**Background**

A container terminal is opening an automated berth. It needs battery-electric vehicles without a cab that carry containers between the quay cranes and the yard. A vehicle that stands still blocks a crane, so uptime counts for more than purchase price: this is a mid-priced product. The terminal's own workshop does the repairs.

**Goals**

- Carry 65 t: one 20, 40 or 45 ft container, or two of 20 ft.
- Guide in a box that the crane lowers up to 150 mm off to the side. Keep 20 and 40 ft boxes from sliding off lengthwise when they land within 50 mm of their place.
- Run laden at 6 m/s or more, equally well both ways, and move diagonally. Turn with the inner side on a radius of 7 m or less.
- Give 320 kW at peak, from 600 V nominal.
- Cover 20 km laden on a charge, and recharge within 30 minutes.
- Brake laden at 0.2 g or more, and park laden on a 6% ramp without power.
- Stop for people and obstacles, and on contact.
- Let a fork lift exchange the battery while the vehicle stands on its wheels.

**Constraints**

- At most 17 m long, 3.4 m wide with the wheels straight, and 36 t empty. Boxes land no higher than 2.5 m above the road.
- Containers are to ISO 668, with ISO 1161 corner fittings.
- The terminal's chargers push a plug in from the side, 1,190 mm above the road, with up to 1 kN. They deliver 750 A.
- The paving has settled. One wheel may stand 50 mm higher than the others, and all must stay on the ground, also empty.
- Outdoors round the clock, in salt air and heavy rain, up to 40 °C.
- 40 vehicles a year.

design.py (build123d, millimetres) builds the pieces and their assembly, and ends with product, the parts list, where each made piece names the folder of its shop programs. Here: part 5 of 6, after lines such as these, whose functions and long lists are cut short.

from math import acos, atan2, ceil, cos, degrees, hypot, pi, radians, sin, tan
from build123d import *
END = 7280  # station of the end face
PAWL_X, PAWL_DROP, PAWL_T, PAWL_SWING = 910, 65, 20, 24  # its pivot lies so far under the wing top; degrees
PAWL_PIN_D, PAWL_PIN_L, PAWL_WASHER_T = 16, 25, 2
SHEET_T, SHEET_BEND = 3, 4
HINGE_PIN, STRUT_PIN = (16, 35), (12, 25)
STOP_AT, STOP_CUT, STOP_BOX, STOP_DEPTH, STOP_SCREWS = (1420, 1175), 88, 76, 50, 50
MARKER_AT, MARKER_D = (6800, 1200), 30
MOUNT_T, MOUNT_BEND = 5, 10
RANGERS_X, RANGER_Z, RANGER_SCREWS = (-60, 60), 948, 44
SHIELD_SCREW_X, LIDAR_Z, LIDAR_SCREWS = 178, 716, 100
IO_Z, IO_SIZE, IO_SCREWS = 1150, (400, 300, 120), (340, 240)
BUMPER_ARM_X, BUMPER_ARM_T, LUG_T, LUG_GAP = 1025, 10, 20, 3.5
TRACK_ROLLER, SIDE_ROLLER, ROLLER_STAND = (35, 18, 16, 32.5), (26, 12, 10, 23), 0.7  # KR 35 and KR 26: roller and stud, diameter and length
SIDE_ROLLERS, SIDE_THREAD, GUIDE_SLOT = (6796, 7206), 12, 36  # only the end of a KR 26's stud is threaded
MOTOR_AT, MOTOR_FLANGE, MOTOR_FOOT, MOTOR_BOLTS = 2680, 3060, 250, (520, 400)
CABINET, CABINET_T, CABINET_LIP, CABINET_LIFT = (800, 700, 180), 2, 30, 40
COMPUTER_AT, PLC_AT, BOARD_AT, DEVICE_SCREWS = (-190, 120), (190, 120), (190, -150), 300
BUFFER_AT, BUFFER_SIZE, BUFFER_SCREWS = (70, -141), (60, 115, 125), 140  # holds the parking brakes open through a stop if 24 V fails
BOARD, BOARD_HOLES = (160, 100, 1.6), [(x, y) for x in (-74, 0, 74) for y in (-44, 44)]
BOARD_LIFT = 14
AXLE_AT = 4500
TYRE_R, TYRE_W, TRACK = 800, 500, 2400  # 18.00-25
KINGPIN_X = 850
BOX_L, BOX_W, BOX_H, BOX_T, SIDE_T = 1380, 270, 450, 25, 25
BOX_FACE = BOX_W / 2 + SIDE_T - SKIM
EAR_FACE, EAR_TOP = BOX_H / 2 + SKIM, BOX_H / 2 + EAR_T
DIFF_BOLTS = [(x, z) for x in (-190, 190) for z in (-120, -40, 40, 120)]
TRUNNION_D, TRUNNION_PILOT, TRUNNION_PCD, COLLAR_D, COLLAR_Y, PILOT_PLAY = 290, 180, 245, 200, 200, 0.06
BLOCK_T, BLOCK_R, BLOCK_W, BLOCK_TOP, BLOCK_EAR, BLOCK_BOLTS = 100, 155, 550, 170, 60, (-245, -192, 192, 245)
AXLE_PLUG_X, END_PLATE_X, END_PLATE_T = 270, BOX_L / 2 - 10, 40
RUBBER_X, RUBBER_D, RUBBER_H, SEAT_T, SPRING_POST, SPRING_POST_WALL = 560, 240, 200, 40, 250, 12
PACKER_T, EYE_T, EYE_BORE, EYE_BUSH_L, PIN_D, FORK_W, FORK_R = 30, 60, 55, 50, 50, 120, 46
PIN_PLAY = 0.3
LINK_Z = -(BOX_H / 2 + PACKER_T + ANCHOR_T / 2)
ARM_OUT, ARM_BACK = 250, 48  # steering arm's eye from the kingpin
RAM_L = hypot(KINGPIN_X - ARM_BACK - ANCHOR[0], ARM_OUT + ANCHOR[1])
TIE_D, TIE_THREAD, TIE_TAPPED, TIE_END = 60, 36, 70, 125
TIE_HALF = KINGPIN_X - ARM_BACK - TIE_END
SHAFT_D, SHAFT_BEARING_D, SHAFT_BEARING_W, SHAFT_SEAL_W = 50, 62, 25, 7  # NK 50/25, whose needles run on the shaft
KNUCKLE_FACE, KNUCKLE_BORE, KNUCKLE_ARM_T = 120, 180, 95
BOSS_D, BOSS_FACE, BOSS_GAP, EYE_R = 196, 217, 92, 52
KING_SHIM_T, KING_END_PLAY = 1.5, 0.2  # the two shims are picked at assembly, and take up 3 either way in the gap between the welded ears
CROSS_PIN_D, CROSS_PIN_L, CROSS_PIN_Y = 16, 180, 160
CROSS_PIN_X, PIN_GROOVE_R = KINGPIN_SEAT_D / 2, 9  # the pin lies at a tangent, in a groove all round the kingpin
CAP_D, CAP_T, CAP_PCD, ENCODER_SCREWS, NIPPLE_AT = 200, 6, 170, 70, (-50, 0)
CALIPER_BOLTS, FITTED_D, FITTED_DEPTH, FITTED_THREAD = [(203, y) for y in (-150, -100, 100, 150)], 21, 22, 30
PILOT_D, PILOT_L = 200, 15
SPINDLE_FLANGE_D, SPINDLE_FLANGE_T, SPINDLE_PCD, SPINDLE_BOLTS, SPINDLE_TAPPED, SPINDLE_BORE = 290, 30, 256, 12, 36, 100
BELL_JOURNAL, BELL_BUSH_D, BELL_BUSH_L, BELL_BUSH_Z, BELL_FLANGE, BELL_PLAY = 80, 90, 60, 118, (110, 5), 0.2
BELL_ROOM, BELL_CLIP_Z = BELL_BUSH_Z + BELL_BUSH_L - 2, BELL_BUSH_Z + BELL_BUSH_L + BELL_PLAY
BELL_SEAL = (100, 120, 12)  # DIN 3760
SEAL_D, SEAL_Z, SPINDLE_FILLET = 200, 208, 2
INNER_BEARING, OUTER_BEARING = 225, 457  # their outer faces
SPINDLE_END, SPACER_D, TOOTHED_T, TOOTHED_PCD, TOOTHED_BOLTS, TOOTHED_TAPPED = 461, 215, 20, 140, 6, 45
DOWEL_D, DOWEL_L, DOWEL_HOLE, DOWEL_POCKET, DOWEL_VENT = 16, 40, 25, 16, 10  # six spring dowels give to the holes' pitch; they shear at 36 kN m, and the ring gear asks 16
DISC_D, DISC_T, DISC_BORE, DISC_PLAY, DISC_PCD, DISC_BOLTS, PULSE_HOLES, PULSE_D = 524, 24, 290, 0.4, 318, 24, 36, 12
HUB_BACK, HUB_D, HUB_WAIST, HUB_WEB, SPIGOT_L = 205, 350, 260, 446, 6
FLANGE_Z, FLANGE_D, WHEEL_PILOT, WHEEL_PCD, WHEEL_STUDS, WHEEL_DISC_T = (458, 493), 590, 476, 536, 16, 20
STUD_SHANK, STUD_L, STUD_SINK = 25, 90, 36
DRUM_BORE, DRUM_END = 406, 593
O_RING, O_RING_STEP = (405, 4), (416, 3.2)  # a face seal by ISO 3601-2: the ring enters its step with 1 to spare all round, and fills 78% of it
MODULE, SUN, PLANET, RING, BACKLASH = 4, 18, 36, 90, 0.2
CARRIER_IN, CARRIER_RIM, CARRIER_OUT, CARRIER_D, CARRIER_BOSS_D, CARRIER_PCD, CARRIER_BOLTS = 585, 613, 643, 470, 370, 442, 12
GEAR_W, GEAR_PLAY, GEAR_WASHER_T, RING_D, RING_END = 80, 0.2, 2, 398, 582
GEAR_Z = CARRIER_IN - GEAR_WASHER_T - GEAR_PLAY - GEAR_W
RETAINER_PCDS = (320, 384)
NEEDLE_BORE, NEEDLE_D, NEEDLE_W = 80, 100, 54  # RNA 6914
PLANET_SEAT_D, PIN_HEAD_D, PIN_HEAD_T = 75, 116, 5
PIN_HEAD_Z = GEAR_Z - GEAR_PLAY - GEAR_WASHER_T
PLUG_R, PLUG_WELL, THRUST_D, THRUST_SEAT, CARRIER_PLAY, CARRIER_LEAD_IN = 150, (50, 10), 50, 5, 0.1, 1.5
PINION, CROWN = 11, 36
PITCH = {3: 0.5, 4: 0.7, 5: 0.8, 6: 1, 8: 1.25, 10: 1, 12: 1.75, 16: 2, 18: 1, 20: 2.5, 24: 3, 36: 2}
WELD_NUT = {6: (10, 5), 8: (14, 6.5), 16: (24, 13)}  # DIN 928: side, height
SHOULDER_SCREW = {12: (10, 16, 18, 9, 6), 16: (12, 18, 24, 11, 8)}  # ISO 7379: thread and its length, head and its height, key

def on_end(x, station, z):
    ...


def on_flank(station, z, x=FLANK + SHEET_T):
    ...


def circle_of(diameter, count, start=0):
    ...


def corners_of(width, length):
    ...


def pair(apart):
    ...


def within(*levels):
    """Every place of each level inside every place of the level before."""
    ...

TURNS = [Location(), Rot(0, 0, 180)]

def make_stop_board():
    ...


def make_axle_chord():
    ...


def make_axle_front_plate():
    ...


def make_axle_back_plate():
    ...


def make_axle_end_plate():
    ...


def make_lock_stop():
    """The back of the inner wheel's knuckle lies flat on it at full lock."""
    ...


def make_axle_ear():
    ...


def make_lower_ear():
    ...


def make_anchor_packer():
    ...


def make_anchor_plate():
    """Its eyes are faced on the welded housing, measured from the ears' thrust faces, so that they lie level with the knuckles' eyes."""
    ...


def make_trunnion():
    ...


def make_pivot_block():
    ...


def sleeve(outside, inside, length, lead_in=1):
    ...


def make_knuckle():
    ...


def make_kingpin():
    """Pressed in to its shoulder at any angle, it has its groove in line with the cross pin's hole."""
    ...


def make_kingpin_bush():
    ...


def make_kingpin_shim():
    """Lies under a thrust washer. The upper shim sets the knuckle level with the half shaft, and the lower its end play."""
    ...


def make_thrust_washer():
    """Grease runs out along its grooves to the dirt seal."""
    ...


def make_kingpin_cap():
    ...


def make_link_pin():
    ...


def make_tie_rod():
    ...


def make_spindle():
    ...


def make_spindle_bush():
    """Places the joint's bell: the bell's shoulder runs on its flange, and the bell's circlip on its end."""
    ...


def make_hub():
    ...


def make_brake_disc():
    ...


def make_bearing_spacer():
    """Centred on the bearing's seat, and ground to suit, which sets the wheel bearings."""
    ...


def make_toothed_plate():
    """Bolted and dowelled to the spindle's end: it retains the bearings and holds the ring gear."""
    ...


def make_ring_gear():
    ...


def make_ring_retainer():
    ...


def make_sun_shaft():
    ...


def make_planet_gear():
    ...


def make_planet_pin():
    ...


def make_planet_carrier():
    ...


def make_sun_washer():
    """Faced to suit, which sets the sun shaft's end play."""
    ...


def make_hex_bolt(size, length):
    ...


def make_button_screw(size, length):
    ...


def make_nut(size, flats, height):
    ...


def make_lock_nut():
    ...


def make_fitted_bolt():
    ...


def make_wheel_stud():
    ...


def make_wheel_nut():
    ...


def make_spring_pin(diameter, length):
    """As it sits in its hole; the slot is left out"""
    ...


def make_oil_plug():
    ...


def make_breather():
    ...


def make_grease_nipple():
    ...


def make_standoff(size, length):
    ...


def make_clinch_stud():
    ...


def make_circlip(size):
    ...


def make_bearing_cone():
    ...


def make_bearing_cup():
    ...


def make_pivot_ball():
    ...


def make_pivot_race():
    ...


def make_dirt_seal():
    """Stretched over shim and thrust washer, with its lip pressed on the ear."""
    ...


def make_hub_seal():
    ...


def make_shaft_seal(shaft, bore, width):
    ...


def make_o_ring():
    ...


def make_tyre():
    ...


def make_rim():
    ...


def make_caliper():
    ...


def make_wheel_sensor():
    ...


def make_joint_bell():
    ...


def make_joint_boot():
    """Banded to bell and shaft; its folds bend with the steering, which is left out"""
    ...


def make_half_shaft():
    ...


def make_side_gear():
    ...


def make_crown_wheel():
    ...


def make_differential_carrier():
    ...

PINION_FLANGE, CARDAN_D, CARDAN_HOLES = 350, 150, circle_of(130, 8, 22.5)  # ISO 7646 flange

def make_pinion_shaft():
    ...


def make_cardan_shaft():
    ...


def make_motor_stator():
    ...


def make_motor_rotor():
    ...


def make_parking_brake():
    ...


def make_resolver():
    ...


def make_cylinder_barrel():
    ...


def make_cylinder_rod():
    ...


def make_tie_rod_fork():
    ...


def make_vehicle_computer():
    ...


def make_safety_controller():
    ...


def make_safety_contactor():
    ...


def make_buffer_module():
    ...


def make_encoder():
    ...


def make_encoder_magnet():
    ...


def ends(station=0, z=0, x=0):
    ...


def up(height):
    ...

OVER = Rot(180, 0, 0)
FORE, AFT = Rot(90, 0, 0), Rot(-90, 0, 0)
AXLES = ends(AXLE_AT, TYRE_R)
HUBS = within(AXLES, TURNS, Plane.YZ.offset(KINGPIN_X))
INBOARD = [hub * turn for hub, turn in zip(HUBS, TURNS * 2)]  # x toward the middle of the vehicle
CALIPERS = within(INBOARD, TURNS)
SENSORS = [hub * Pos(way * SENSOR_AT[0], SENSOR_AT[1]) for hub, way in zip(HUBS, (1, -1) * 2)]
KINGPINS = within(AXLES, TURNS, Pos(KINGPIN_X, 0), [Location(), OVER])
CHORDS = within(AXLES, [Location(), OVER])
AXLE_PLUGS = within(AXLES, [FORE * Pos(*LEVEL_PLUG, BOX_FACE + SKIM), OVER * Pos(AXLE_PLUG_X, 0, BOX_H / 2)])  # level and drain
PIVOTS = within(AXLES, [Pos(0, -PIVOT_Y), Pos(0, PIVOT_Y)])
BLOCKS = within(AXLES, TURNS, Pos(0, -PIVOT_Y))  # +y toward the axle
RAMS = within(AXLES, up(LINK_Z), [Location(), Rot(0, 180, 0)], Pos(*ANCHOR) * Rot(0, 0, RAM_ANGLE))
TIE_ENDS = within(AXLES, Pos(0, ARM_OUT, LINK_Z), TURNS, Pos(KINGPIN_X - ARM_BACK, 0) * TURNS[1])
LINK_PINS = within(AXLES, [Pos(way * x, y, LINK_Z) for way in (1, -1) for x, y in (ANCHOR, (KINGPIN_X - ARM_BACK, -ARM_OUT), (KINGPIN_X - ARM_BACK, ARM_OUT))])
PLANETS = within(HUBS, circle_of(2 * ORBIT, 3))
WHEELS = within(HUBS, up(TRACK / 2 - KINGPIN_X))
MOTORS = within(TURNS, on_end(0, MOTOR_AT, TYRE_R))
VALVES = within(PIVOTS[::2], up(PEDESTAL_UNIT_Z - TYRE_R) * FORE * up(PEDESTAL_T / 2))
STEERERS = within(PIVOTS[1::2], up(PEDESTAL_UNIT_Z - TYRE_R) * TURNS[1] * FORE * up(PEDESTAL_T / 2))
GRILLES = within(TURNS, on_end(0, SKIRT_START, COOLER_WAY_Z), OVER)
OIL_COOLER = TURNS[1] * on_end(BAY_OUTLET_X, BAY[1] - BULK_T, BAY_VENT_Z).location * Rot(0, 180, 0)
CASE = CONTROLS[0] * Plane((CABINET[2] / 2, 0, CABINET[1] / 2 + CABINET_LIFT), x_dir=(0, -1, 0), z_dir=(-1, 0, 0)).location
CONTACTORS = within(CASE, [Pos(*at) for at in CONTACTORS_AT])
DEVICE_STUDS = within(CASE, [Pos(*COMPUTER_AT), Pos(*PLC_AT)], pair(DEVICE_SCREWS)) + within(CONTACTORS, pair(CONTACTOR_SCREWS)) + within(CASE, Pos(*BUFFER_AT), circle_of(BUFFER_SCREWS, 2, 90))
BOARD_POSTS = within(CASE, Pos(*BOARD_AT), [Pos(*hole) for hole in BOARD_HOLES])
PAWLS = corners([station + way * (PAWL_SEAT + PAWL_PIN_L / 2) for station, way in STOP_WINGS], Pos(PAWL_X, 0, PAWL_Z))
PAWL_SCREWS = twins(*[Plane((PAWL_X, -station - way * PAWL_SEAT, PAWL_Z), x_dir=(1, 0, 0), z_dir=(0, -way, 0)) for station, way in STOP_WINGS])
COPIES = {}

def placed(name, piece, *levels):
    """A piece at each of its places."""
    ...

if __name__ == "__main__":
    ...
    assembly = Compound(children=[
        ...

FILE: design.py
        *placed("Vehicle computer", make_vehicle_computer(), CASE, Pos(*COMPUTER_AT, CABINET_T)),  # Vehicle computer
        *placed("Safety controller", make_safety_controller(), CASE, Pos(*PLC_AT, CABINET_T)),  # Safety controller
        *placed("Safety contactor", make_safety_contactor(), CONTACTORS, up(CABINET_T)),  # Safety contactor
        *placed("Buffer module", make_buffer_module(), CASE, Pos(*BUFFER_AT, CABINET_T)),  # Buffer module
        *placed("Device stud", make_clinch_stud(), DEVICE_STUDS),  # Device stud
        *placed("Device nut", make_lock_nut(), DEVICE_STUDS, up(2 * CABINET_T)),  # Device nut
        *placed("Stop board", make_stop_board(), CASE, Pos(*BOARD_AT, BOARD_LIFT)),  # Stop board
        *placed("Board standoff", make_standoff(3, BOARD_LIFT), BOARD_POSTS),  # Board standoff
        *placed("Board screw", make_button_screw(3, 6), BOARD_POSTS, up(BOARD_LIFT + BOARD[2])),  # Board screw
        *placed("Motor stator", make_motor_stator(), MOTORS),  # Motor stator
        *placed("Motor rotor", make_motor_rotor(), MOTORS),  # Motor rotor
        *placed("Parking brake", make_parking_brake(), MOTORS),  # Parking brake
        *placed("Resolver", make_resolver(), MOTORS),  # Resolver
        *placed("Motor bolt", make_hex_bolt(16, 50), ends(MOTOR_AT, TYRE_R - MOTOR_FOOT + 25), corners_of(*MOTOR_BOLTS)),  # Motor bolt
        *placed("Cardan shaft", make_cardan_shaft(), TURNS, on_end(0, (AXLE_AT - PINION_FLANGE + MOTOR_FLANGE) / 2, TYRE_R)),  # Cardan shaft
        *placed("Cardan bolt", make_hex_bolt(12, 30), AXLES, [AFT * up(PINION_FLANGE), FORE * up(MOTOR_FLANGE - AXLE_AT)], CARDAN_HOLES[2:] + CARDAN_HOLES[:2], up(12)),  # Cardan bolt
        *placed("Axle chord", make_axle_chord(), CHORDS, up(BOX_H / 2 - BOX_T)),  # Axle chord
        *placed("Axle plug", make_oil_plug(), AXLE_PLUGS),  # Axle plug
        *placed("Axle breather", make_breather(), AXLES, Pos(AXLE_PLUG_X, 0, BOX_H / 2)),  # Axle breather
        *placed("Axle front plate", make_axle_front_plate(), AXLES, FORE * up(BOX_FACE)),  # Axle front plate
        *placed("Axle back plate", make_axle_back_plate(), AXLES, TURNS[1] * FORE * up(BOX_FACE)),  # Axle back plate
        *placed("Axle end plate", make_axle_end_plate(), INBOARD, up(END_PLATE_X - KINGPIN_X)),  # Axle end plate
        *placed("Axle ear", make_axle_ear(), KINGPINS[::2], up(EAR_TOP)),  # Axle ear
        *placed("Lower ear", make_lower_ear(), KINGPINS[1::2], up(EAR_TOP)),  # Lower ear
        *placed("Anchor packer", make_anchor_packer(), AXLES, up(-BOX_H / 2)),  # Anchor packer
        *placed("Anchor plate", make_anchor_plate(), AXLES, up(LINK_Z)),  # Anchor plate
        *placed("Trunnion", make_trunnion(), AXLES, FORE * up(BOX_FACE)),  # Trunnion
        *placed("Trunnion bolt", make_hex_bolt(20, 50), AXLES, FORE * up(BOX_FACE + SIDE_T), circle_of(TRUNNION_PCD, 8, 22.5)),  # Trunnion bolt
        *placed("Pivot block", make_pivot_block(), BLOCKS),  # Pivot block
        *placed("Pivot race", make_pivot_race(), BLOCKS, FORE),  # Pivot race
        *placed("Pivot ball", make_pivot_ball(), BLOCKS, FORE),  # Pivot ball
        *placed("Pivot nipple", make_grease_nipple(), BLOCKS, Plane.YZ.offset(BLOCK_R)),  # Pivot nipple
        *placed("Pivot bolt", make_hex_bolt(24, 90), PIVOTS, [Pos(x, 0, BLOCK_TOP - BLOCK_EAR) * OVER for x in BLOCK_BOLTS]),  # Pivot bolt
        *placed("Differential carrier", make_differential_carrier(), AXLES, AFT),  # Differential carrier
        *placed("Pinion shaft", make_pinion_shaft(), AXLES, AFT),  # Pinion shaft
        *placed("Crown wheel", make_crown_wheel(), AXLES, Plane.YZ),  # Crown wheel
        *placed("Side gear", make_side_gear(), AXLES, TURNS, Plane.YZ),  # Side gear
        *placed("Differential bolt", make_hex_bolt(20, 50), AXLES, AFT, [Pos(x, z, BOX_FACE + SIDE_T) for x, z in DIFF_BOLTS]),  # Differential bolt
        *placed("Shaft bearing", sleeve(SHAFT_BEARING_D, SHAFT_D, SHAFT_BEARING_W, 0.6), HUBS, up(END_PLATE_X - END_PLATE_T - KINGPIN_X)),  # Shaft bearing
        *placed("Shaft seal", make_shaft_seal(SHAFT_D, SHAFT_BEARING_D, SHAFT_SEAL_W), HUBS, up(END_PLATE_X - KINGPIN_X) * OVER),  # Shaft seal

        *placed("Half shaft", make_half_shaft(), HUBS, Rot(0, 180, 0)),  # Half shaft
        *placed("Joint bell", make_joint_bell(), HUBS),  # Joint bell
        *placed("Joint boot", make_joint_boot(), HUBS),  # Joint boot
        *placed("Bell circlip", make_circlip(BELL_JOURNAL), HUBS, up(BELL_CLIP_Z)),  # Bell circlip
        *placed("Lock stop", make_lock_stop(), INBOARD),  # Lock stop
        *placed("Knuckle", make_knuckle(), HUBS),  # Knuckle
        *placed("Kingpin", make_kingpin(), KINGPINS, up(BOSS_FACE) * Rot(0, 0, 90)),  # Kingpin
        *placed("Cross pin", make_spring_pin(CROSS_PIN_D, CROSS_PIN_L), KINGPINS, on_flank(CROSS_PIN_X, CROSS_PIN_Y, KNUCKLE_FACE - 10 - CROSS_PIN_L)),  # Cross pin
        *placed("Kingpin bush", make_kingpin_bush(), KINGPINS, up(EAR_FACE)),  # Kingpin bush
        *placed("Kingpin shim", make_kingpin_shim(), KINGPINS, up(BOSS_FACE)),  # Kingpin shim
        *placed("Thrust washer", make_thrust_washer(), KINGPINS, up(BOSS_FACE + KING_SHIM_T)),  # Thrust washer
        *placed("Dirt seal", make_dirt_seal(), KINGPINS, up(BOSS_FACE)),  # Dirt seal
        *placed("Kingpin cap", make_kingpin_cap(), KINGPINS, up(EAR_TOP)),  # Kingpin cap
        *placed("Cap bolt", make_hex_bolt(8, 20), KINGPINS, circle_of(CAP_PCD, 3), up(EAR_TOP + CAP_T)),  # Cap bolt
        *placed("Grease nipple", make_grease_nipple(), KINGPINS, Pos(*NIPPLE_AT, EAR_TOP + CAP_T)),  # Grease nipple
        *placed("Encoder", make_encoder(), KINGPINS[::2], up(EAR_TOP + CAP_T)),  # Encoder
        *placed("Encoder magnet", make_encoder_magnet(), KINGPINS[::2], up(EAR_TOP - 6)),  # Encoder magnet
        *placed("Encoder screw", make_button_screw(6, 12), KINGPINS[::2], circle_of(ENCODER_SCREWS, 2, 90), up(EAR_TOP + CAP_T + MOUNT_T)),  # Encoder screw
        *placed("Cylinder barrel", make_cylinder_barrel(), RAMS),  # Cylinder barrel
        *placed("Cylinder rod", make_cylinder_rod(), RAMS, Pos(RAM_L, 0) * TURNS[1]),  # Cylinder rod
        *placed("Tie rod", make_tie_rod(), AXLES, Pos(0, ARM_OUT, LINK_Z)),  # Tie rod
        *placed("Tie rod fork", make_tie_rod_fork(), TIE_ENDS),  # Tie rod fork
        *placed("Tie rod nut", make_nut(TIE_THREAD, 55, 18), TIE_ENDS, Plane.YZ.offset(TIE_END - 18)),  # Tie rod nut
        *placed("Eye bush", sleeve(EYE_BORE, PIN_D, EYE_BUSH_L, 0.5), LINK_PINS, up(-EYE_BUSH_L / 2)),  # Eye bush
        *placed("Link pin", make_link_pin(), LINK_PINS, up(FORK_W / 2) * OVER),  # Link pin
        *placed("Circlip", make_circlip(PIN_D), LINK_PINS, OVER * up(FORK_W / 2 + PIN_PLAY)),  # Circlip
        *placed("Spindle", make_spindle(), HUBS),  # Spindle
        *placed("Spindle bolt", make_hex_bolt(20, 60), HUBS, circle_of(SPINDLE_PCD, SPINDLE_BOLTS, 15), up(KNUCKLE_FACE + SPINDLE_FLANGE_T)),  # Spindle bolt
        *placed("Spindle bush", make_spindle_bush(), HUBS, up(BELL_BUSH_Z)),  # Spindle bush
        *placed("Bell seal", make_shaft_seal(*BELL_SEAL), HUBS, up(KNUCKLE_FACE - PILOT_L)),  # Bell seal
        *placed("Hub", make_hub(), HUBS),  # Hub
        *placed("Hub seal", make_hub_seal(), HUBS, up(SEAL_Z)),  # Hub seal
        *placed("Bearing cone", make_bearing_cone(), HUBS, [up(INNER_BEARING), up(OUTER_BEARING) * OVER]),  # Bearing cone
        *placed("Bearing cup", make_bearing_cup(), HUBS, [up(INNER_BEARING), up(OUTER_BEARING) * OVER]),  # Bearing cup
        *placed("Brake disc", make_brake_disc(), HUBS, up(HUB_BACK - DISC_T)),  # Brake disc
        *placed("Disc bolt", make_hex_bolt(16, 50), HUBS, up(HUB_BACK - DISC_T) * OVER, circle_of(DISC_PCD, DISC_BOLTS)),  # Disc bolt
        *placed("Caliper", make_caliper(), CALIPERS, up(KNUCKLE_FACE)),  # Caliper
        *placed("Caliper bolt", make_fitted_bolt(), CALIPERS, [Pos(*hole) * OVER for hole in CALIPER_BOLTS]),  # Caliper bolt
        *placed("Wheel sensor", make_wheel_sensor(), SENSORS),  # Wheel sensor
        *placed("Bearing spacer", make_bearing_spacer(), HUBS, up(OUTER_BEARING)),  # Bearing spacer
        *placed("Toothed plate", make_toothed_plate(), HUBS, up(SPINDLE_END)),  # Toothed plate
        *placed("Ring gear", make_ring_gear(), HUBS, up(SPINDLE_END)),  # Ring gear
        *placed("Ring retainer", make_ring_retainer(), HUBS, up(SPINDLE_END)),  # Ring retainer
        *placed("Retainer screw", make_button_screw(6, 12), HUBS, up(SPINDLE_END - SHEET_T) * OVER, [at for pcd in RETAINER_PCDS for at in circle_of(pcd, 3)]),  # Retainer screw
        *placed("Plate bolt", make_hex_bolt(20, 60), HUBS, circle_of(TOOTHED_PCD, TOOTHED_BOLTS, 15), up(SPINDLE_END + TOOTHED_T)),  # Plate bolt
        *placed("Plate dowel", make_spring_pin(DOWEL_D, DOWEL_L), HUBS, circle_of(TOOTHED_PCD, TOOTHED_BOLTS, -15), up(SPINDLE_END - DOWEL_HOLE)),  # Plate dowel
        *placed("Sun shaft", make_sun_shaft(), HUBS, Rot(0, 0, 180 / SUN)),  # Sun shaft
        *placed("Planet gear", make_planet_gear(), PLANETS, up(GEAR_Z)),  # Planet gear
        *placed("Planet bearing", sleeve(NEEDLE_D, NEEDLE_BORE, NEEDLE_W), PLANETS, up(GEAR_Z + (GEAR_W - NEEDLE_W) / 2)),  # Planet bearing
        *placed("Planet pin", make_planet_pin(), PLANETS),  # Planet pin
        *placed("Planet washer", sleeve(PIN_HEAD_D, NEEDLE_BORE + 0.2, GEAR_WASHER_T, 0.3), PLANETS, [up(PIN_HEAD_Z), up(CARRIER_IN - GEAR_WASHER_T)]),  # Planet washer
        *placed("Planet circlip", make_circlip(PLANET_SEAT_D), PLANETS, up(CARRIER_OUT)),  # Planet circlip
        *placed("Planet carrier", make_planet_carrier(), HUBS),  # Planet carrier
        *placed("Sun washer", make_sun_washer(), HUBS, up(CARRIER_IN + THRUST_SEAT) * OVER),  # Sun washer
        *placed("Hub O-ring", make_o_ring(), HUBS, up(DRUM_END - O_RING_STEP[1] / 2)),  # Hub O-ring
        *placed("Hub plug", make_oil_plug(), HUBS, circle_of(2 * PLUG_R, 3, 60), up(CARRIER_OUT)),  # Hub plug
        *placed("Carrier bolt", make_hex_bolt(16, 50), HUBS, circle_of(CARRIER_PCD, CARRIER_BOLTS, 15), up(CARRIER_RIM)),  # Carrier bolt
        *placed("Wheel stud", make_wheel_stud(), HUBS, circle_of(WHEEL_PCD, WHEEL_STUDS), up(FLANGE_Z[0])),  # Wheel stud
        *placed("Wheel nut", make_wheel_nut(), HUBS, circle_of(WHEEL_PCD, WHEEL_STUDS), up(FLANGE_Z[1] + WHEEL_DISC_T)),  # Wheel nut
        *placed("Rim", make_rim(), WHEELS),  # Rim
        *placed("Tyre", make_tyre(), WHEELS),  # Tyre
    ])

    YELLOW, RED, BLACK, WHITE, GREY = "#e3a400 paint", "#b0222e paint", "#22221f paint", "#e4dfd6 paint", "#55575a paint"
    S355, DC01, WEAR, ALLOY, BRONZE = "structural steel S355", "steel DC01", "wear steel 450 HB", "alloy steel 42CrMo4", "phosphor bronze"

    def made(material, finish, names):
        return {name: {"folder": name.lower().replace(" ", "_"), "material": material, "finish": finish} for name in names.split(", ")}

    def standard(size, names):
        return {name: {"bought": size} for name in names.split(", ")}

    def unit(sold_as, material, finish, kg, *threads):
        return {"bought": sold_as, "material": material, "finish": finish, "grams": round(1000 * kg), "threads": [t for group in threads for t in group]}

    def point(place, x=0, y=0, z=0):
        return [round(v, 3) for v in (place * Pos(x, y, z)).position]

    def way(place, x=0, y=0, z=1):
        return [round(v, 6) for v in (place * Pos(x, y, z)).position - place.position]

    def tapped(size, depth, *levels, male=False, pitch=None):
        return [{"male": male, "d": size, "pitch": pitch or PITCH[size], "from": point(at), "to": point(at, z=-depth)} for at in within(*levels)]

    def stud(size, length, *levels, pitch=None):
        return tapped(size, length, *levels, male=True, pitch=pitch)

    def weld_nuts(size, kg, names):
        return {name: unit(f"square weld nut DIN 928, M{size}, unplated", "steel", "steel", kg, tapped(size, WELD_NUT[size][1])) for name in names.split(", ")}

    MOTOR = "liquid-cooled permanent-magnet traction motor 600 V, 110 kW rated, 160 kW peak, 1100 / 2100 N m, with spring brake 1400 N m, 24 V 120 W, and resolver, IP67"
    DIFFERENTIAL = "differential gearbox, spiral bevel 11:36, drop-in carrier with pivot nose"
    JOINTED_SHAFT = "steering axle drive shaft 4 kN m, with booted constant-velocity ball joint and hardened 50 h5 journal"
    CYLINDER = "hydraulic cylinder 125/70 x 280, fork ends for 50 mm pins, 180 bar"
    BEARING = "taper roller bearing 32036 X, 180 x 280 x 64"
    PIVOT = "sealed spherical plain bearing GE 160 ES-2RS, 160 x 230 x 105"
    WHEEL = "wheel: port tyre 18.00-25, 40 ply, 10 bar, on a five-piece rim 25 x 13.00 with 16 holes on 536"
    LAMP = "LED strip lamp 24 V 5 W, 290 long, IP67"
    STOP = "emergency stop station 76 x 76, 40 mm head, 2 NC, IP66"
    CAMERA = "outdoor time-of-flight range camera 24 V 8 W with rain hood"
    INLET = "automatic charging inlet 750 V 750 A with funnel, drain, finger-safe contacts (IPXXB) and a sprung flap that the pilot unlatches, IP55 shut"
    GAS_SPRING = "gas spring 10/22 with bushed eyes, stroke 250, length 604, 950 N"
    LATCH = "flush quarter-turn compression latch with detent, 76 mm cup, grip 33, IP65"

    pieces = {
        **made(S355, YELLOW, "Keel plate, Middle keel plate, Deck plate, Middle deck plate, Beam web, Middle beam web, Diaphragm, Wing diaphragm, Neck plate"),
        **made(S355, YELLOW, "Wing web, Stop web, Open wing web, Wing face, Wide soffit, Narrow soffit, Wide wing top, Middle wing top, Narrow wing top, Switch tab"),
        **made(S355, YELLOW, "Long hatch cover, Medium hatch cover, Short hatch cover, Cooler bulkhead, Floor bearer"),
        **made(S355, YELLOW, "Bulkhead, Motor bulkhead, Bay floor, End floor, Nut plate, Motor bed, Jack post, Jack foot, Cross beam, Corner post, Cover arm, Battery ledge, Battery seat, Ledge hanger"),
        **made(S355, YELLOW, "Pedestal plate, Pedestal web, Pedestal gusset, Pedestal cheek, Pedestal sole, Spring post, Spring seat, Rock stop, Socket plate, Hinge plate, Door stile, Latch keeper"),
        **made(S355, YELLOW, "Sensor mast, Sensor bridge, Panel stay, Antenna bracket"),
        **made(S355, BLACK, "Sensor frame"),
        **made(S355, YELLOW, "Bumper beam, Bumper corner right, Bumper corner left, Bumper arm, Bumper lug, Lug foot, Lug pad, Spring guide"),
        **made(S355, RED, "Guide face, Guide rib, Guide cheek, End guide wall, Middle guide wall"),
        **made(WEAR, RED, "Middle funnel, Side funnel right, Side funnel left, End funnel right, End funnel left"),
        **made(WEAR, YELLOW, "Landing pad, Stop pad, Stop pawl"),
        **made("mild steel S235", YELLOW, "Cable tray"),
        **made(DC01, YELLOW, "Nose, Cheek right, Cheek left, Fender right, Fender left, Side cover, Bay door, Stop bracket, Cooler grille"),
        **made(DC01, BLACK, "Shoulder right, Shoulder left, Lower panel"),
        **made(DC01, WHITE, "Lower shield, Upper shield, Shield fin, Battery door, Control cabinet, Cabinet lid"),
        **made(S355, WHITE, "Battery floor, Battery roof, Battery wall, Battery partition, Battery hook, Battery shoe, Battery skid, Rack bar, Aisle bar, Chiller bar, Door bar, Battery mullion, Door rib, Door spacer, Rack stop"),
        **made(S355, GREY, "Axle chord, Axle front plate, Axle back plate, Axle end plate, Axle ear, Lower ear, Anchor packer, Anchor plate, Lock stop, Pivot block, Tie rod"),
        **made(S355, "steel", "Brake disc, Bearing spacer, Ring retainer"),
        **made(ALLOY, "steel", "Trunnion, Kingpin, Spindle, Toothed plate, Ring gear"),  # quenched and tempered before they are cut
        **made("case-hardening steel 16MnCr5", "steel", "Sun shaft, Planet gear"),
        **made(ALLOY, "chrome", "Link pin"),
        **made(ALLOY, "zinc steel", "Battery cone"),
        **made("bearing steel 100Cr6", "steel", "Planet pin"),
        **made(BRONZE, "bronze", "Kingpin bush, Thrust washer, Spindle bush, Sun washer"),
        **made("cast steel", GREY, "Knuckle"),  # G24Mn6, quenched and tempered at the foundry
        **made("ductile iron", GREY, "Hub"),
        **made("ductile iron", "#7c7d78 paint", "Planet carrier"),
        **made("spring steel", BLACK, "Bumper spring"),
        **made("stainless steel 316", "steel", "Kingpin cap, Kingpin shim"),
        **made("foam", "black rubber", "Lid gasket, Door gasket"),
        **made("rubber", "black rubber", "Long hatch gasket, Medium hatch gasket, Short hatch gasket"),
        **made("acetal (POM)", "white plastic", "Slide block"),
        **made("FR4", "green", "Stop board"),
        # Button screws are A4 stainless, hexagon bolts 10.9 with zinc flake. They go in with threadlocker, which also seals the holes into the axle and the battery's floor
        **standard("ISO7380 M3x6", "Board screw"),
        **standard("ISO7380 M3x10", "Lamp screw"),
        **standard("ISO7380 M4x8", "Latch screw"),
        **standard("ISO7380 M4x12", "Stop screw"),
        **standard("ISO7380 M5x8", "Lid screw"),
        **standard("ISO7380 M6x12", "Switch screw, Encoder screw, Retainer screw"),
        **standard("ISO7380 M6x16", "Bracket screw, Socket screw, Ranger screw, Lidar screw, Vent screw"),
        **standard("ISO7380 M6x20", "Slide screw, Outlet screw"),
        **standard("ISO7380 M8x16", "Panel screw, Skirt screw, Cover screw, Grille screw"),
        **standard("ISO7380 M8x22", "Hatch screw, Battery door screw"),
        **standard("ISO4017 M8x16", "Shield bolt, IO bolt"),
        **standard("ISO4017 M8x20", "Cap bolt, Bridge bolt"),
        **standard("ISO4017 M12x30", "Rack bolt, Aisle bolt, Chiller bolt, Supply bolt, Floor bolt, Reader bolt, Valve bolt, Controller bolt, Cardan bolt, Lug bolt, Oil cooler bolt, Earth bolt"),
        **standard("ISO4017 M12x65", "Cabinet bolt"),
        **standard("ISO4017 M16x50", "Motor bolt, Disc bolt, Carrier bolt"),
        **standard("ISO4017 M20x40", "Battery bolt"),
        **standard("ISO4017 M20x50", "Trunnion bolt, Differential bolt"),
        **standard("ISO4017 M20x60", "Spindle bolt, Plate bolt"),
        **standard("ISO4017 M24x90", "Pivot bolt"),
        **standard("ISO4032 M12", "Oil cooler nut"),
        **standard("ISO7089 M12", "Lug washer"),
        **standard("ISO4032 M16", "Antenna nut"),
        **standard("ISO7040 M5", "Device nut"),
        **standard("STUD M5x12", "Device stud"),
        **standard("STANDOFF M5x6", "Lid standoff"),
        **standard("STANDOFF M3x14", "Board standoff"),
        **weld_nuts(6, 0.003, "Shoulder nut"),
        **weld_nuts(8, 0.007, "Panel nut, Mast nut"),
        **weld_nuts(16, 0.04, "Bed nut"),
        "Caliper bolt": unit("hexagon fitted bolt M20 x 170, shank 21, 10.9", "steel", "zinc steel", 0.53, stud(20, FITTED_THREAD, up(2 - KNUCKLE_FACE - FITTED_DEPTH))),
        "Wheel stud": unit("press-in wheel stud M24 x 1.5 x 90, 10.9, with conical head and knurled 25 shank", "steel", "zinc steel", 0.39, stud(24, 45, up(STUD_L), pitch=1.5)),
        "Wheel nut": unit("wheel nut M24 x 1.5, class 10, with captive 50 mm thrust washer", "steel", "zinc steel", 0.22, tapped(24, 31, up(31), pitch=1.5)),
        "Plate dowel": unit("heavy spring pin ISO 8752, 16 x 40", "spring steel", "blackened steel", 0.037),
        "Cross pin": unit("heavy spring pin ISO 8752, 16 x 180", "spring steel", "blackened steel", 0.17),
        "Eye bush": unit("wrapped composite bush 50 x 55 x 50", "steel", "steel", 0.155),
        "Tie rod nut": unit("thin nut ISO 8675 M36 x 2", "steel", "zinc steel", 0.22, tapped(TIE_THREAD, 18, up(18))),
        "Tie rod fork": unit("tie rod fork end M36 x 2 for a 50 mm pin", "steel", "zinc steel", 5.8, stud(TIE_THREAD, 85, Plane.YZ.offset(180))),
        "Circlip": unit("external circlip DIN 471, 50 x 2", "spring steel", "blackened steel", 0.01),
        "Planet circlip": unit("external circlip DIN 471, 75 x 2.5", "spring steel", "zinc steel", 0.025),
        "Bell circlip": unit("external circlip DIN 471, 80 x 2.5", "spring steel", "blackened steel", 0.027),
        "Planet washer": unit("thrust washer 80 x 116 x 2, bronze on a steel back", "steel", "bronze", 0.087),
        "Dirt seal": unit("V-ring seal 180, NBR", "rubber NBR", "black rubber", 0.025),
        "Pivot ball": unit(PIVOT, "bearing steel", "blackened steel", 6.9),
        "Pivot race": unit(PIVOT, "bearing steel", "blackened steel", 7.1),
        "Pawl screw": unit("shoulder screw ISO 7379, 16 x 25, M12", "steel", "zinc steel", 0.09, stud(*SHOULDER_SCREW[PAWL_PIN_D][:2])),
        "Hinge screw": unit("shoulder screw ISO 7379, 16 x 35, M12", "steel", "zinc steel", 0.1, stud(*SHOULDER_SCREW[HINGE_PIN[0]][:2])),
        "Strut screw": unit("shoulder screw ISO 7379, 12 x 25, M10", "steel", "zinc steel", 0.045, stud(*SHOULDER_SCREW[STRUT_PIN[0]][:2])),
        "Gas spring tube": unit(GAS_SPRING, "steel", BLACK, 0.32),
        "Gas spring rod": unit(GAS_SPRING, "steel, hard chromed", "chrome", 0.23),
        "Latch cup": unit(LATCH, "stainless steel", "steel", 0.25),
        "Latch cam": unit(LATCH, "stainless steel", "steel", 0.13),
        "Pawl washer": unit("thrust washer 16 x 30 x 2", "bronze", "bronze", 0.009),
        "Slide washer": unit("large washer ISO 7093, 6.4 x 18 x 1.6", "steel", "zinc steel", 0.003),
        "Track roller": unit("sealed stud-type track roller KR 35 PP, M16 x 1.5", "bearing steel", "steel", 0.17, stud(16, 17, up(17 - TRACK_ROLLER[3]), pitch=1.5)),
        "Side roller": unit("sealed stud-type track roller KR 26 PP, M10 x 1", "bearing steel", "steel", 0.06, stud(SIDE_ROLLER[2], SIDE_THREAD, up(SIDE_THREAD - SIDE_ROLLER[3]))),
        "Roller nut": unit("thin nut ISO 8675 M16 x 1.5", "steel", "zinc steel", 0.018, tapped(16, 8, up(8), pitch=1.5)),
        "Axle plug": unit("screw plug DIN 908 M20 x 1.5 with seal", "steel", "zinc steel", 0.045, stud(20, 14, pitch=1.5)),
        "Axle breather": unit("splash-proof gearbox breather M20 x 1.5 with filter and seal", "brass", "brass", 0.1, stud(20, 14, pitch=1.5)),
        "Hub plug": unit("screw plug DIN 908 M20 x 1.5 with seal and magnet", "steel", "zinc steel", 0.045, stud(20, 14, pitch=1.5)),
        **dict.fromkeys(("Grease nipple", "Pivot nipple"), unit("grease nipple DIN 71412 A, M6", "steel", "zinc steel", 0.003, stud(6, 5.5))),
        "Cabinet foot": unit("spacer sleeve for M12, 30 x 40", "steel", "zinc steel", 0.18),
        "Shoulder grommet": unit("membrane grommet for a 25 mm hole in 3 mm", "rubber EPDM", "black rubber", 0.004),
        "Web grommet": unit("membrane grommet for a 25 mm hole in 12 mm", "rubber EPDM", "black rubber", 0.007),
        "Cable gland": unit("cable gland M20 x 1.5 with sealing ring, cable 7 to 13 mm, IP68", "PA6", "light grey plastic", 0.013, stud(20, 8, pitch=1.5)),
        "Gland nut": unit("gland locknut M20 x 1.5", "PA6", "light grey plastic", 0.002, tapped(20, 6, up(6), pitch=1.5)),
        "Drain hose": unit("push-lock hose 16 x 25 for a barbed spigot", "rubber EPDM", "grey rubber", 0.19),
        "Rubber spring": unit("layered high-damping rubber spring 240 x 205 free, fitted at 200, 20 kN/mm, 700 kN, M16 stud", "rubber NR", "black rubber", 22, stud(16, 18, up(RUBBER_H + 18))),
        "Tyre": unit(WHEEL, "rubber NR", "black rubber", 400),
        "Rim": unit(WHEEL, "steel", "#3a3b3a paint", 165),
        "Bearing cone": unit(BEARING, "bearing steel", "steel", 9.7),
        "Bearing cup": unit(BEARING, "bearing steel", "steel", 4.4),
        "Planet bearing": unit("needle roller bearing RNA 6914, 80 x 100 x 54", "bearing steel", "steel", 0.86),
        "Shaft bearing": unit("needle roller bearing NK 50/25, 50 x 62 x 25, without inner ring", "bearing steel", "steel", 0.16),
        "Shaft seal": unit("rotary shaft seal 50 x 62 x 7, type AS, NBR", "rubber NBR", "black rubber", 0.015),
        "Bell seal": unit("rotary shaft seal 100 x 120 x 12, type AS, NBR", "rubber NBR", "black rubber", 0.08),
        "Hub seal": unit("cassette shaft seal 200 x 280 x 15", "rubber NBR", "black rubber", 0.7),
        "Hub O-ring": unit("O-ring 405 x 4, NBR 70", "rubber NBR", "black rubber", 0.02),
        "Caliper": unit("hydraulic brake caliper with four 75 mm pistons for a 524 x 24 disc, 24 kN m at 160 bar", "ductile iron", BLACK, 27, tapped(20, FITTED_THREAD + 3, [Pos(*hole, FITTED_DEPTH) * OVER for hole in CALIPER_BOLTS])),
        "Wheel sensor": unit("push-in wheel pulse sensor 24 V with spring sleeve, 21 mm", "stainless steel", "steel", 0.35),
        "Differential carrier": unit(DIFFERENTIAL, "ductile iron", GREY, 70),
        "Pinion shaft": unit(DIFFERENTIAL, "steel", "steel", 9, tapped(12, 18, up(PINION_FLANGE), CARDAN_HOLES)),
        "Crown wheel": unit(DIFFERENTIAL, "steel", "steel", 21),
        "Side gear": unit(DIFFERENTIAL, "steel", "steel", 2.3),
        "Half shaft": unit(JOINTED_SHAFT, "steel", "blackened steel", 13),
        "Joint bell": unit(JOINTED_SHAFT, "steel", "blackened steel", 9.5),
        "Joint boot": unit(JOINTED_SHAFT, "rubber CR", "black rubber", 0.2),
        "Cardan shaft": unit("cardan shaft 2.5 kN m, 1090 long, ISO 7646 flanges 150 with 8 holes on 130", "steel", BLACK, 24),
        "Motor stator": unit(MOTOR, "aluminium", "#3d5a80 paint", 205),
        "Motor rotor": unit(MOTOR, "steel", "steel", 105, tapped(12, 18, up(MOTOR_FLANGE - MOTOR_AT), CARDAN_HOLES)),
        "Parking brake": unit(MOTOR, "steel", "zinc steel", 45),
        "Resolver": unit(MOTOR, "aluminium", BLACK, 1),
        "Cylinder barrel": unit(CYLINDER, "steel", BLACK, 26),
        "Cylinder rod": unit(CYLINDER, "steel, hard chromed", "chrome", 21),
        "Encoder": unit("absolute magnetic angle encoder 24 V, two channels, CANopen, IP69K", "aluminium", "aluminium", 0.25),
        "Encoder magnet": unit("screw-in position magnet M12", "stainless steel", "steel", 0.025, stud(12, 16)),
        "Valve block": unit("manifold 24 V, 210 bar, with proportional steering and brake valves, brake accumulator, and an emergency valve that brakes when unpowered, through a 75 bar reducing valve and a 0.4 s throttle", "steel", "zinc steel", 47),
        "Steering controller": unit("mobile steering controller 24 V, CAN, IP67", "aluminium", "aluminium", 4),
        "Hydraulic unit": unit("load-sensing hydraulic power unit 600 V 45 kW, 220 l/min, 180 bar, with drive, 150 l tank, filter, two accumulators and a 40 l/min cooling pump", "steel", GREY, 500),
        "Oil cooler": unit("air-blast oil cooler 0.3 kW/K with thermostat, bypass and fan 600 V 400 W, IP65", "aluminium", BLACK, 35),
        "High voltage box": unit("high-voltage box 750 V 800 A with fuses, main contactors, a two-pole contactor for each inlet, precharge, insulation monitor and disconnect, IP65", "steel", "light grey paint", 140),
        "Inverter": unit("liquid-cooled traction inverter 750 V 400 A with safe torque off, IP67", "aluminium", "aluminium", 35),
        "Low voltage supply": unit("DC converter 750 V to 24 V 3 kW with six fused outlets and two 12 V 100 Ah buffer batteries, IP65", "steel", "light grey paint", 85),
        "Cooling set": unit("cooling set 600 V 2 kW with radiator, two fans and pump", "aluminium", GREY, 110),
        "Battery rack": unit("liquid-cooled lithium-titanate battery string 600 V 22 kWh with cell protection, thermistors, fuse and two locating pins, IP65", "aluminium", "#31363c paint", 410),
        "Battery manager": unit("battery management and switching unit 750 V 800 A, IP65", "steel", "light grey paint", 60),
        "Battery outlet": unit("through-wall connector plate 750 V, 4 x 400 A, earth and signal, with gasket, IP67", "aluminium", "aluminium", 3),
        "Battery vent": unit("battery pressure relief valve DN 150, opens at 5 mbar, with gasket, IP66", "aluminium", "aluminium", 0.8),
        "Battery chiller": unit("wall-mounted battery liquid chiller 600 V, 8 kW of cooling, with pump, four circuits and wall gasket, IP66", "aluminium", "light grey paint", 75),
        "Vehicle computer": unit("fanless navigation computer 24 V 40 W with gyro, CAN and wireless LAN", "aluminium", "black anodised aluminium", 4),
        "Safety controller": unit("safety PLC 24 V 15 W with five I/O slices", "PC", "yellow plastic", 1.8),
        "Safety contactor": unit("safety contactor 35 A at 24 V DC, 24 V coil with suppressor, mirror contacts IEC 60947-4-1", "PA6", "light grey plastic", 0.58),
        "Buffer module": unit("capacitor buffer module 24 V 15 A, 4 kJ, with ready contact", "aluminium", "aluminium", 1.5),
        "IO box": unit("remote safety I/O box 24 V with Ethernet switch, IP67", "aluminium", "light grey paint", 8, tapped(8, 16, corners_of(*IO_SCREWS))),
        "Transponder antenna": unit("potted RFID transponder antenna 24 V", "PC", "grey plastic", 30),
        "Charging socket": unit(INLET, "PA6-GF30", "dark grey plastic", 11),
        "Socket flap": unit(INLET, "PA6-GF30", "dark grey plastic", 0.1),
        "Lamp body": unit(LAMP, "aluminium", BLACK, 0.1),
        "Lamp lens": unit(LAMP, "PC", "white plastic", 0.05),
        "Marker lamp": unit("LED side marker 24 V 1 W, M30 x 1.5, IP67", "PC", "#c8500a plastic", 0.05, stud(MARKER_D, 25, pitch=1.5)),
        "Marker nut": unit("panel nut M30 x 1.5", "PA6", "black plastic", 0.003, tapped(MARKER_D, 6, up(6), pitch=1.5)),
        "Stop box": unit(STOP, "PC", "#e8b400 plastic", 0.2, tapped(4, 12, OVER, pair(STOP_SCREWS))),
        "Stop button": unit(STOP, "PA6", "#e02828 plastic", 0.015),
        "Antenna": unit("wireless LAN dome antenna 178 mm, M16 stud", "ASA", "#3a3d3c plastic", 0.9, stud(16, 20)),
        "Lidar": unit("outdoor safety lidar 24 V 15 W, 190 degrees", "aluminium", BLACK, 2, tapped(6, 12, OVER, pair(LIDAR_SCREWS))),
        "Range camera": unit(CAMERA, "aluminium", "#33332f paint", 1.1, tapped(6, 12, OVER, pair(RANGER_SCREWS))),
        "Camera window": unit(CAMERA, "glass", "light grey plastic", 0.01),
        "Radar": unit("obstacle radar 24 V 5 W", "aluminium", "#2b2b29 paint", 0.9, tapped(6, 12, OVER, pair(RANGER_SCREWS))),
        "Deck switch": unit("inductive container switch 24 V, 40 mm range", "PBT", "#c87a10 plastic", 0.35),
        "Bumper switch": unit("inductive safety switch M18 x 1, 24 V, two channels, assured range 4 mm", "stainless steel", "steel", 0.09, stud(18, LUG_T)),
    }
    pieces["Tie rod"]["threads"] = tapped(TIE_THREAD, TIE_TAPPED, TURNS, Plane.YZ.offset(TIE_HALF))

    def each(names, k=0, groups=1):
        """The copies of these pieces in one of so many equal groups."""
        return [copy for name in names.split(", ") for copy in COPIES[name][k * len(COPIES[name]) // groups : (k + 1) * len(COPIES[name]) // groups]]

    def joined(kind, copies, hosts):
        """Each copy to each host."""
        return [[a, b, kind] for a in copies for b in hosts]

    def paired(kind, copies, hosts):
        """The copies shared out evenly among the hosts."""
        return [[a, hosts[k * len(hosts) // len(copies)], kind] for k, a in enumerate(copies)]

    def put(copies, direction=(0, 0, 1), travel=300):
        return [{"put": copies, "from": list(direction), "travel": travel}]

    def round_about(copies, *legs):
        """Several straight moves, from the place outward."""
        return [{"put": copies, "path": [[v * travel for v in direction] for direction, travel in legs]}]

    def singly(copies, direction=(0, 0, 1), travel=300):
        return [step for copy in copies for step in put([copy], direction, travel)]

    def square_on(copies, seats, travel=100):
        """The copies shared out among their seats, each from its seat's front."""
        count = len(copies) // len(seats)
        return [step for k, seat in enumerate(seats) for step in put(copies[k * count : (k + 1) * count], way(seat), travel)]

    def aside(name, steps, direction, travel, first=()):
        return [{"group": name, "steps": steps}, *round_about(["@" + name], *first, (direction, travel))]

    def with_nuts(plate, nuts, side, direction, travel):
        """A plate whose nuts are welded on at the bench."""
        return aside(f"{plate[0]} with its nuts", put(plate) + put(nuts, side, 400), direction, travel)

    def hinge(name, on, moves, place, axis=(0, 0, 1), **more):
        return {"name": name, "type": "hinge", "on": on, "moves": moves, "at": point(place), "axis": way(place, *axis), **more}

    ENDS, CORNERS = ("front", "rear"), ("front right", "front left", "rear left", "rear right")
    ABOVE, BELOW = (0, 0, 1), (0, 0, -1)
    HUB_RATIO = 1 + RING / SUN
    RATIO = HUB_RATIO * CROWN / PINION
    bodies, joins, joints, loops, couples, stops, springs, drives = {"frame": each("Keel plate")}, [], [], [], [], [], [], []

    # The frame: MAG welded in a fixture, and painted as one. The double-V butts are welded through from both sides, and fillets have a throat of half the thinner plate; the beads are left out
    flanks, middle_keel, middle_deck = within(TURNS, Plane.YZ), each("Middle keel plate"), each("Middle deck plate")
    joins += joined("weld", each("Middle beam web, Keel plate"), middle_keel) + joined("weld", each("Middle beam web, Deck plate"), middle_deck)
    order = put(middle_keel) + put(each("Keel plate")) + put(each("Diaphragm, Wing diaphragm"), travel=700) + square_on(each("Middle beam web"), flanks, 300) + square_on(each("Beam web"), HUBS, 300)

    for e, turn in enumerate(TURNS):
        ahead, behind = way(turn, 0, -1, 0), way(turn, 0, 1, 0)
        of = lambda names: each(names, e, 2)
        inner, outer = of("Bulkhead"), of("Cooler bulkhead")
        joins += joined("weld", of("Bulkhead, Cooler bulkhead, Motor bulkhead, Jack post, Ledge hanger, Pedestal plate, Spring post"), of("Keel plate")) + joined("weld", of("Pedestal web"), of("Keel plate, Pedestal plate, Pedestal sole"))
        joins += joined("weld", of("Beam web"), of("Keel plate, Deck plate, Neck plate"))
        joins += joined("weld", of("Diaphragm")[:3], middle_keel + each("Middle beam web")) + joined("weld", of("Diaphragm, Wing diaphragm")[3:], of("Keel plate, Beam web"))
        joins += joined("weld", of("Diaphragm")[:3], middle_deck) + joined("weld", of("Diaphragm, Wing diaphragm")[3:], of("Deck plate"))
        joins += joined("weld", of("Cable tray")[::2], of("Diaphragm")[:3] + of("Wing diaphragm")[:1]) + joined("weld", of("Cable tray")[1::2], of("Diaphragm")[3:6] + of("Wing diaphragm")[1:3])
        joins += joined("weld", of("Bay floor, Battery ledge, Ledge hanger"), inner) + joined("weld", of("Motor bed, Floor bearer"), inner + of("Motor bulkhead"))
        joins += joined("weld", of("Motor bulkhead, Motor bed, Floor bearer"), of("Bay floor")) + joined("weld", of("Ledge hanger, Battery seat"), of("Battery ledge"))
        joins += joined("weld", outer + of("Jack post, Corner post"), of("End floor")) + joined("weld", of("Jack post, Lug pad, Spring guide, Sensor frame, Panel stay"), of("Cross beam"))
        joins += joined("weld", of("Sensor mast, Panel nut")[:5], of("Sensor frame")) + paired("weld", of("Panel nut")[4:], of("Panel stay"))
        joins += joined("weld", of("Socket plate"), outer + of("Corner post")[:1]) + joined("weld", of("Bed nut"), of("Motor bed")) + joined("weld", of("Mast nut"), of("Sensor mast"))
        joins += joined("weld", of("Nut plate")[:16] + of("Latch keeper"), of("Bay floor")) + joined("weld", of("Nut plate")[16:], of("End floor"))
        joins += paired("weld", of("Hinge plate"), of("Motor bulkhead, Bulkhead, Bulkhead, Motor bulkhead")) + paired("press", of("Battery cone"), of("Battery seat"))
        order += singly(of("Cable tray"), ahead, END) + put(of("Pedestal plate, Spring post, Jack post, Bulkhead, Cooler bulkhead, Motor bulkhead"), BELOW)
        order += put(of("Pedestal web, Pedestal gusset"), BELOW, 700) + put(of("Spring seat, Pedestal sole"), BELOW, 100)
        order += put(of("Pedestal cheek, Rock stop")[::2], way(turn, 1, 0, 0), 1300) + put(of("Pedestal cheek, Rock stop")[1::2], way(turn, -1, 0, 0), 1300)
        order += put(of("Ledge hanger"), BELOW, 1400) + put(of("Battery ledge"), BELOW, 1000) + put(of("Battery seat"), travel=600)
        order += with_nuts(of("Motor bed"), of("Bed nut"), BELOW, BELOW, 1000) + singly(of("Bay floor, Floor bearer"), BELOW, 1000)
        order += with_nuts(of("End floor"), of("Nut plate")[-4:], ABOVE, BELOW, 300) + put(of("Nut plate")[:-4], BELOW) + put(of("Jack foot"), BELOW, 100) + put(of("Cross beam, Corner post"), ahead, 700)
        order += put(of("Lug pad"), BELOW, 600) + put(of("Spring guide"), ahead, 400) + put(of("Socket plate"), way(turn, 1, 0, 0))
        order += put(of("Hinge plate"), travel=500) + square_on(of("Latch keeper"), HUBS[2 * e : 2 * e + 2])
        for plate, nuts in zip(of("Sensor frame, Panel stay, Sensor mast"), (of("Panel nut")[:4], of("Panel nut")[4:5], of("Panel nut")[5:], of("Mast nut"))):
            order += with_nuts([plate], nuts, behind, ahead, 400)
    order += put(middle_deck) + put(each("Deck plate")) + square_on(each("Neck plate"), within(TURNS, FORE), 300)
    for names, hosts in (("Jack foot", "Jack post"), ("Spring seat", "Spring post"), ("Rock stop", "Spring post"), ("Pedestal sole", "Pedestal plate"), ("Pedestal cheek", "Pedestal plate")):
        joins += paired("weld", each(names), each(hosts))
    joins += paired("weld", each("Pedestal gusset"), each("Pedestal plate")) + paired("weld", each("Pedestal gusset"), each("Pedestal sole"))
    for c in range(4):
        of = lambda names: each(names, c, 4)
        outward, ahead = way(HUBS[c]), way(TURNS[c // 2], 0, -1, 0)
        (guide_web, *pad_webs, end_web), stop_webs, ribs = of("Wing web"), of("Stop web"), of("Guide rib")
        middle, outrigger, forty, last = tops = of("Middle wing top, Narrow wing top, Wide wing top")
        side, end = (each(f"{name} funnel {('right', 'left')[c % 2]}", c // 2, 2) for name in ("Side", "End"))
        middle_web, end_webs = each("Middle beam web", c in (1, 2), 2), [end_web, *of("Open wing web")]
        joins += joined("weld", [guide_web, pad_webs[0], stop_webs[0]] + of("Beam web, Cover arm")[:2], middle_web) + joined("weld", pad_webs[1:] + stop_webs[1:] + end_webs + of("Cover arm")[1:], of("Beam web"))
        joins += joined("weld", tops[:1], middle_deck + [guide_web]) + joined("weld", tops[1:], each("Deck plate", c // 2, 2)) + paired("snap", of("Web grommet"), middle_web + of("Beam web"))
        # A wing's webs are welded to spine and top from both sides; the soffit then closes it, and is welded to webs and spine from outside
        for webs in (pad_webs, stop_webs):
            joins += paired("weld", webs, tops[:3]) + paired("weld", webs, of("Narrow soffit"))
        joins += joined("weld", end_webs, [last] + of("Wide soffit")) + paired("weld", of("Stop pad, Landing pad"), tops)
        joins += joined("weld", of("Narrow soffit")[:1], middle_web) + joined("weld", of("Narrow soffit, Wide soffit")[1:], of("Beam web"))
        joins += paired("weld", of("Switch tab"), [middle, forty]) + paired("weld", ribs + of("Guide cheek"), [forty, forty, last, middle, middle, middle, last])
        joins += paired("weld", ribs[1:], [stop_webs[2], end_web, guide_web, pad_webs[0], stop_webs[0]])
        joins += joined("weld", of("Wing face"), [last, *of("Wide soffit"), *of("Guide face"), *each("Neck plate", c // 2, 2)])
        joins += joined("weld", ribs[:3], side + of("End guide wall")) + joined("weld", ribs[3:], of("Middle funnel, Middle guide wall"))
        joins += joined("weld", end, side + of("Guide cheek, Guide face")) + joined("weld", of("Guide face"), of("Guide cheek, End guide wall"))
        order += put(of("Wing web, Stop web, Open wing web, Cover arm"), outward, 1000) + put(tops) + put(of("Wide soffit, Narrow soffit"), outward, 1000) + put(of("Wing face"), ahead)
        order += put(of("Switch tab"), outward, 400) + put(of("Stop pad, Landing pad, Guide rib, Guide cheek"), travel=500) + put(of("End guide wall, Middle guide wall"), outward)
        order += put(of("Guide face"), ahead) + put(side + of("Middle funnel"), travel=500) + put(end, travel=500)

    # Container stops
    wing_tops = [top for c in range(4) for top in each("Middle wing top, Narrow wing top", c, 4)]
    for k, (pawl, screw, top) in enumerate(zip(each("Stop pawl"), each("Pawl screw"), wing_tops)):
        name = f"container stop {k + 1}"
        bodies[f"pawl {k + 1}"] = [pawl]
        joints.append(hinge(name, "frame", f"pawl {k + 1}", PAWLS[k], (0, 1, 0), range=[0, PAWL_SWING], holds_by="load"))
        stops += [{"joint": name, "at": swing, "between": [pawl, top]} for swing in (0, PAWL_SWING)]
        inner, outer = each("Pawl washer", k, len(PAWLS))
        order += put([inner], way(PAWL_SCREWS[k]), 100) + round_about([pawl], (BELOW, 100), (way(PAWL_SCREWS[k]), 100), (BELOW, 200), (way(PAWLS[k], 1, 0, 0), 900)) + singly([outer, screw], way(PAWL_SCREWS[k]), 100)

    # Equipment in the bays and under the ends
    clinched = each("Lid standoff, Board standoff, Device stud")
    cabinet = put(each("Control cabinet")) + put(clinched, way(CASE * OVER), 30) + put(each("Cable gland"), travel=30) + put(each("Gland nut"), BELOW, 30)
    cabinet += put(each("Stop board, Vehicle computer, Safety controller, Safety contactor, Buffer module"), way(CASE)) + put(each("Board screw, Device nut"), way(CASE))
    joins += joined("press", clinched, each("Control cabinet")) + joined("glue", each("Lid gasket"), each("Cabinet lid")) + paired("press", each("Drain hose"), each("Cooling set"))
    for e, turn in enumerate(TURNS):
        ahead, right, left = way(turn, 0, -1, 0), way(turn, 1, 0, 0), way(turn, -1, 0, 0)
        of = lambda names: each(names, e, 2)
        order += round_about(of("Motor stator, Motor rotor, Parking brake, Resolver"), (ABOVE, 20), (ahead, -100), (right, 2000)) + round_about(of("Motor bolt"), (ABOVE, 700), (right, 2000))
        order += round_about(of("Cooling set"), (ABOVE, 5), (ahead, -450), (right, 2200))
        order += round_about(of("Inverter"), (ABOVE, 60), (right, 2200)) + round_about(each("High voltage box, Hydraulic unit")[e : e + 1], (ABOVE, 60), (right, 800))
        order += put(of("Battery cone"), travel=100) + round_about(of("Floor bolt, Earth bolt"), (ABOVE, 1000), (ahead, 60), (right, 2700))
        order += put(of("Transponder antenna, Rubber spring"), BELOW, 150) + put(of("Reader bolt"), BELOW, 60) + put(of("Cooler grille"), way(GRILLES[e]), 100) + put(of("Grille screw"), way(GRILLES[e]), 50)
        order += square_on(of("Valve block, Steering controller"), [VALVES[e], STEERERS[e]], 200) + square_on(of("Valve bolt, Controller bolt"), [VALVES[e], STEERERS[e]], 200)
        order += round_about(of("IO box"), (ahead, -420), (left, 2000)) + put(of("IO bolt"), ahead, 400) + put(of("Drain hose"), ahead, 100)
        for lug, foot in zip(of("Bumper lug"), of("Lug foot")):
            joins.append([lug, foot, "weld"])
            order += aside(f"{lug} with its foot", singly([lug, foot]), BELOW, 450)
        order += put(of("Lug washer"), way(turn, 0, 1, 0), 50) + put(of("Lug bolt"), way(turn, 0, 1, 0), 50)  # tightened once the bumper is on, with a 0.5 feeler at the side rollers
        order += put(of("Bumper switch")[:1], left, 100) + put(of("Bumper switch")[1:], right, 100) + put(of("Side roller"), BELOW, 60) + singly(of("Slide block, Slide washer, Slide screw"), ahead, 50)
        order += put(of("Cardan shaft"), ahead, 300) + round_about(of("Cardan bolt")[12:], (ahead, 120), (right, 1600)) + round_about(of("Cardan bolt")[8:12], (ahead, 120), (left, 1600))
    order += put(each("Cabinet foot"), travel=50) + aside("control cabinet", cabinet, way(CASE), 400) + put(each("Cabinet bolt"), travel=70)
    order += aside("cabinet lid", singly(each("Cabinet lid, Lid gasket"), way(CASE * OVER)), way(CASE), 300) + put(each("Lid screw"), way(CASE), 100)
    order += round_about(each("Oil cooler"), (way(OIL_COOLER), 110), ((1, 0, 0), 1200)) + put(each("Oil cooler bolt"), way(OIL_COOLER)) + put(each("Oil cooler nut"), way(OIL_COOLER * OVER))
    order += put(each("Low voltage supply"), (1, 0, 0), 500) + put(each("Supply bolt"), travel=60)
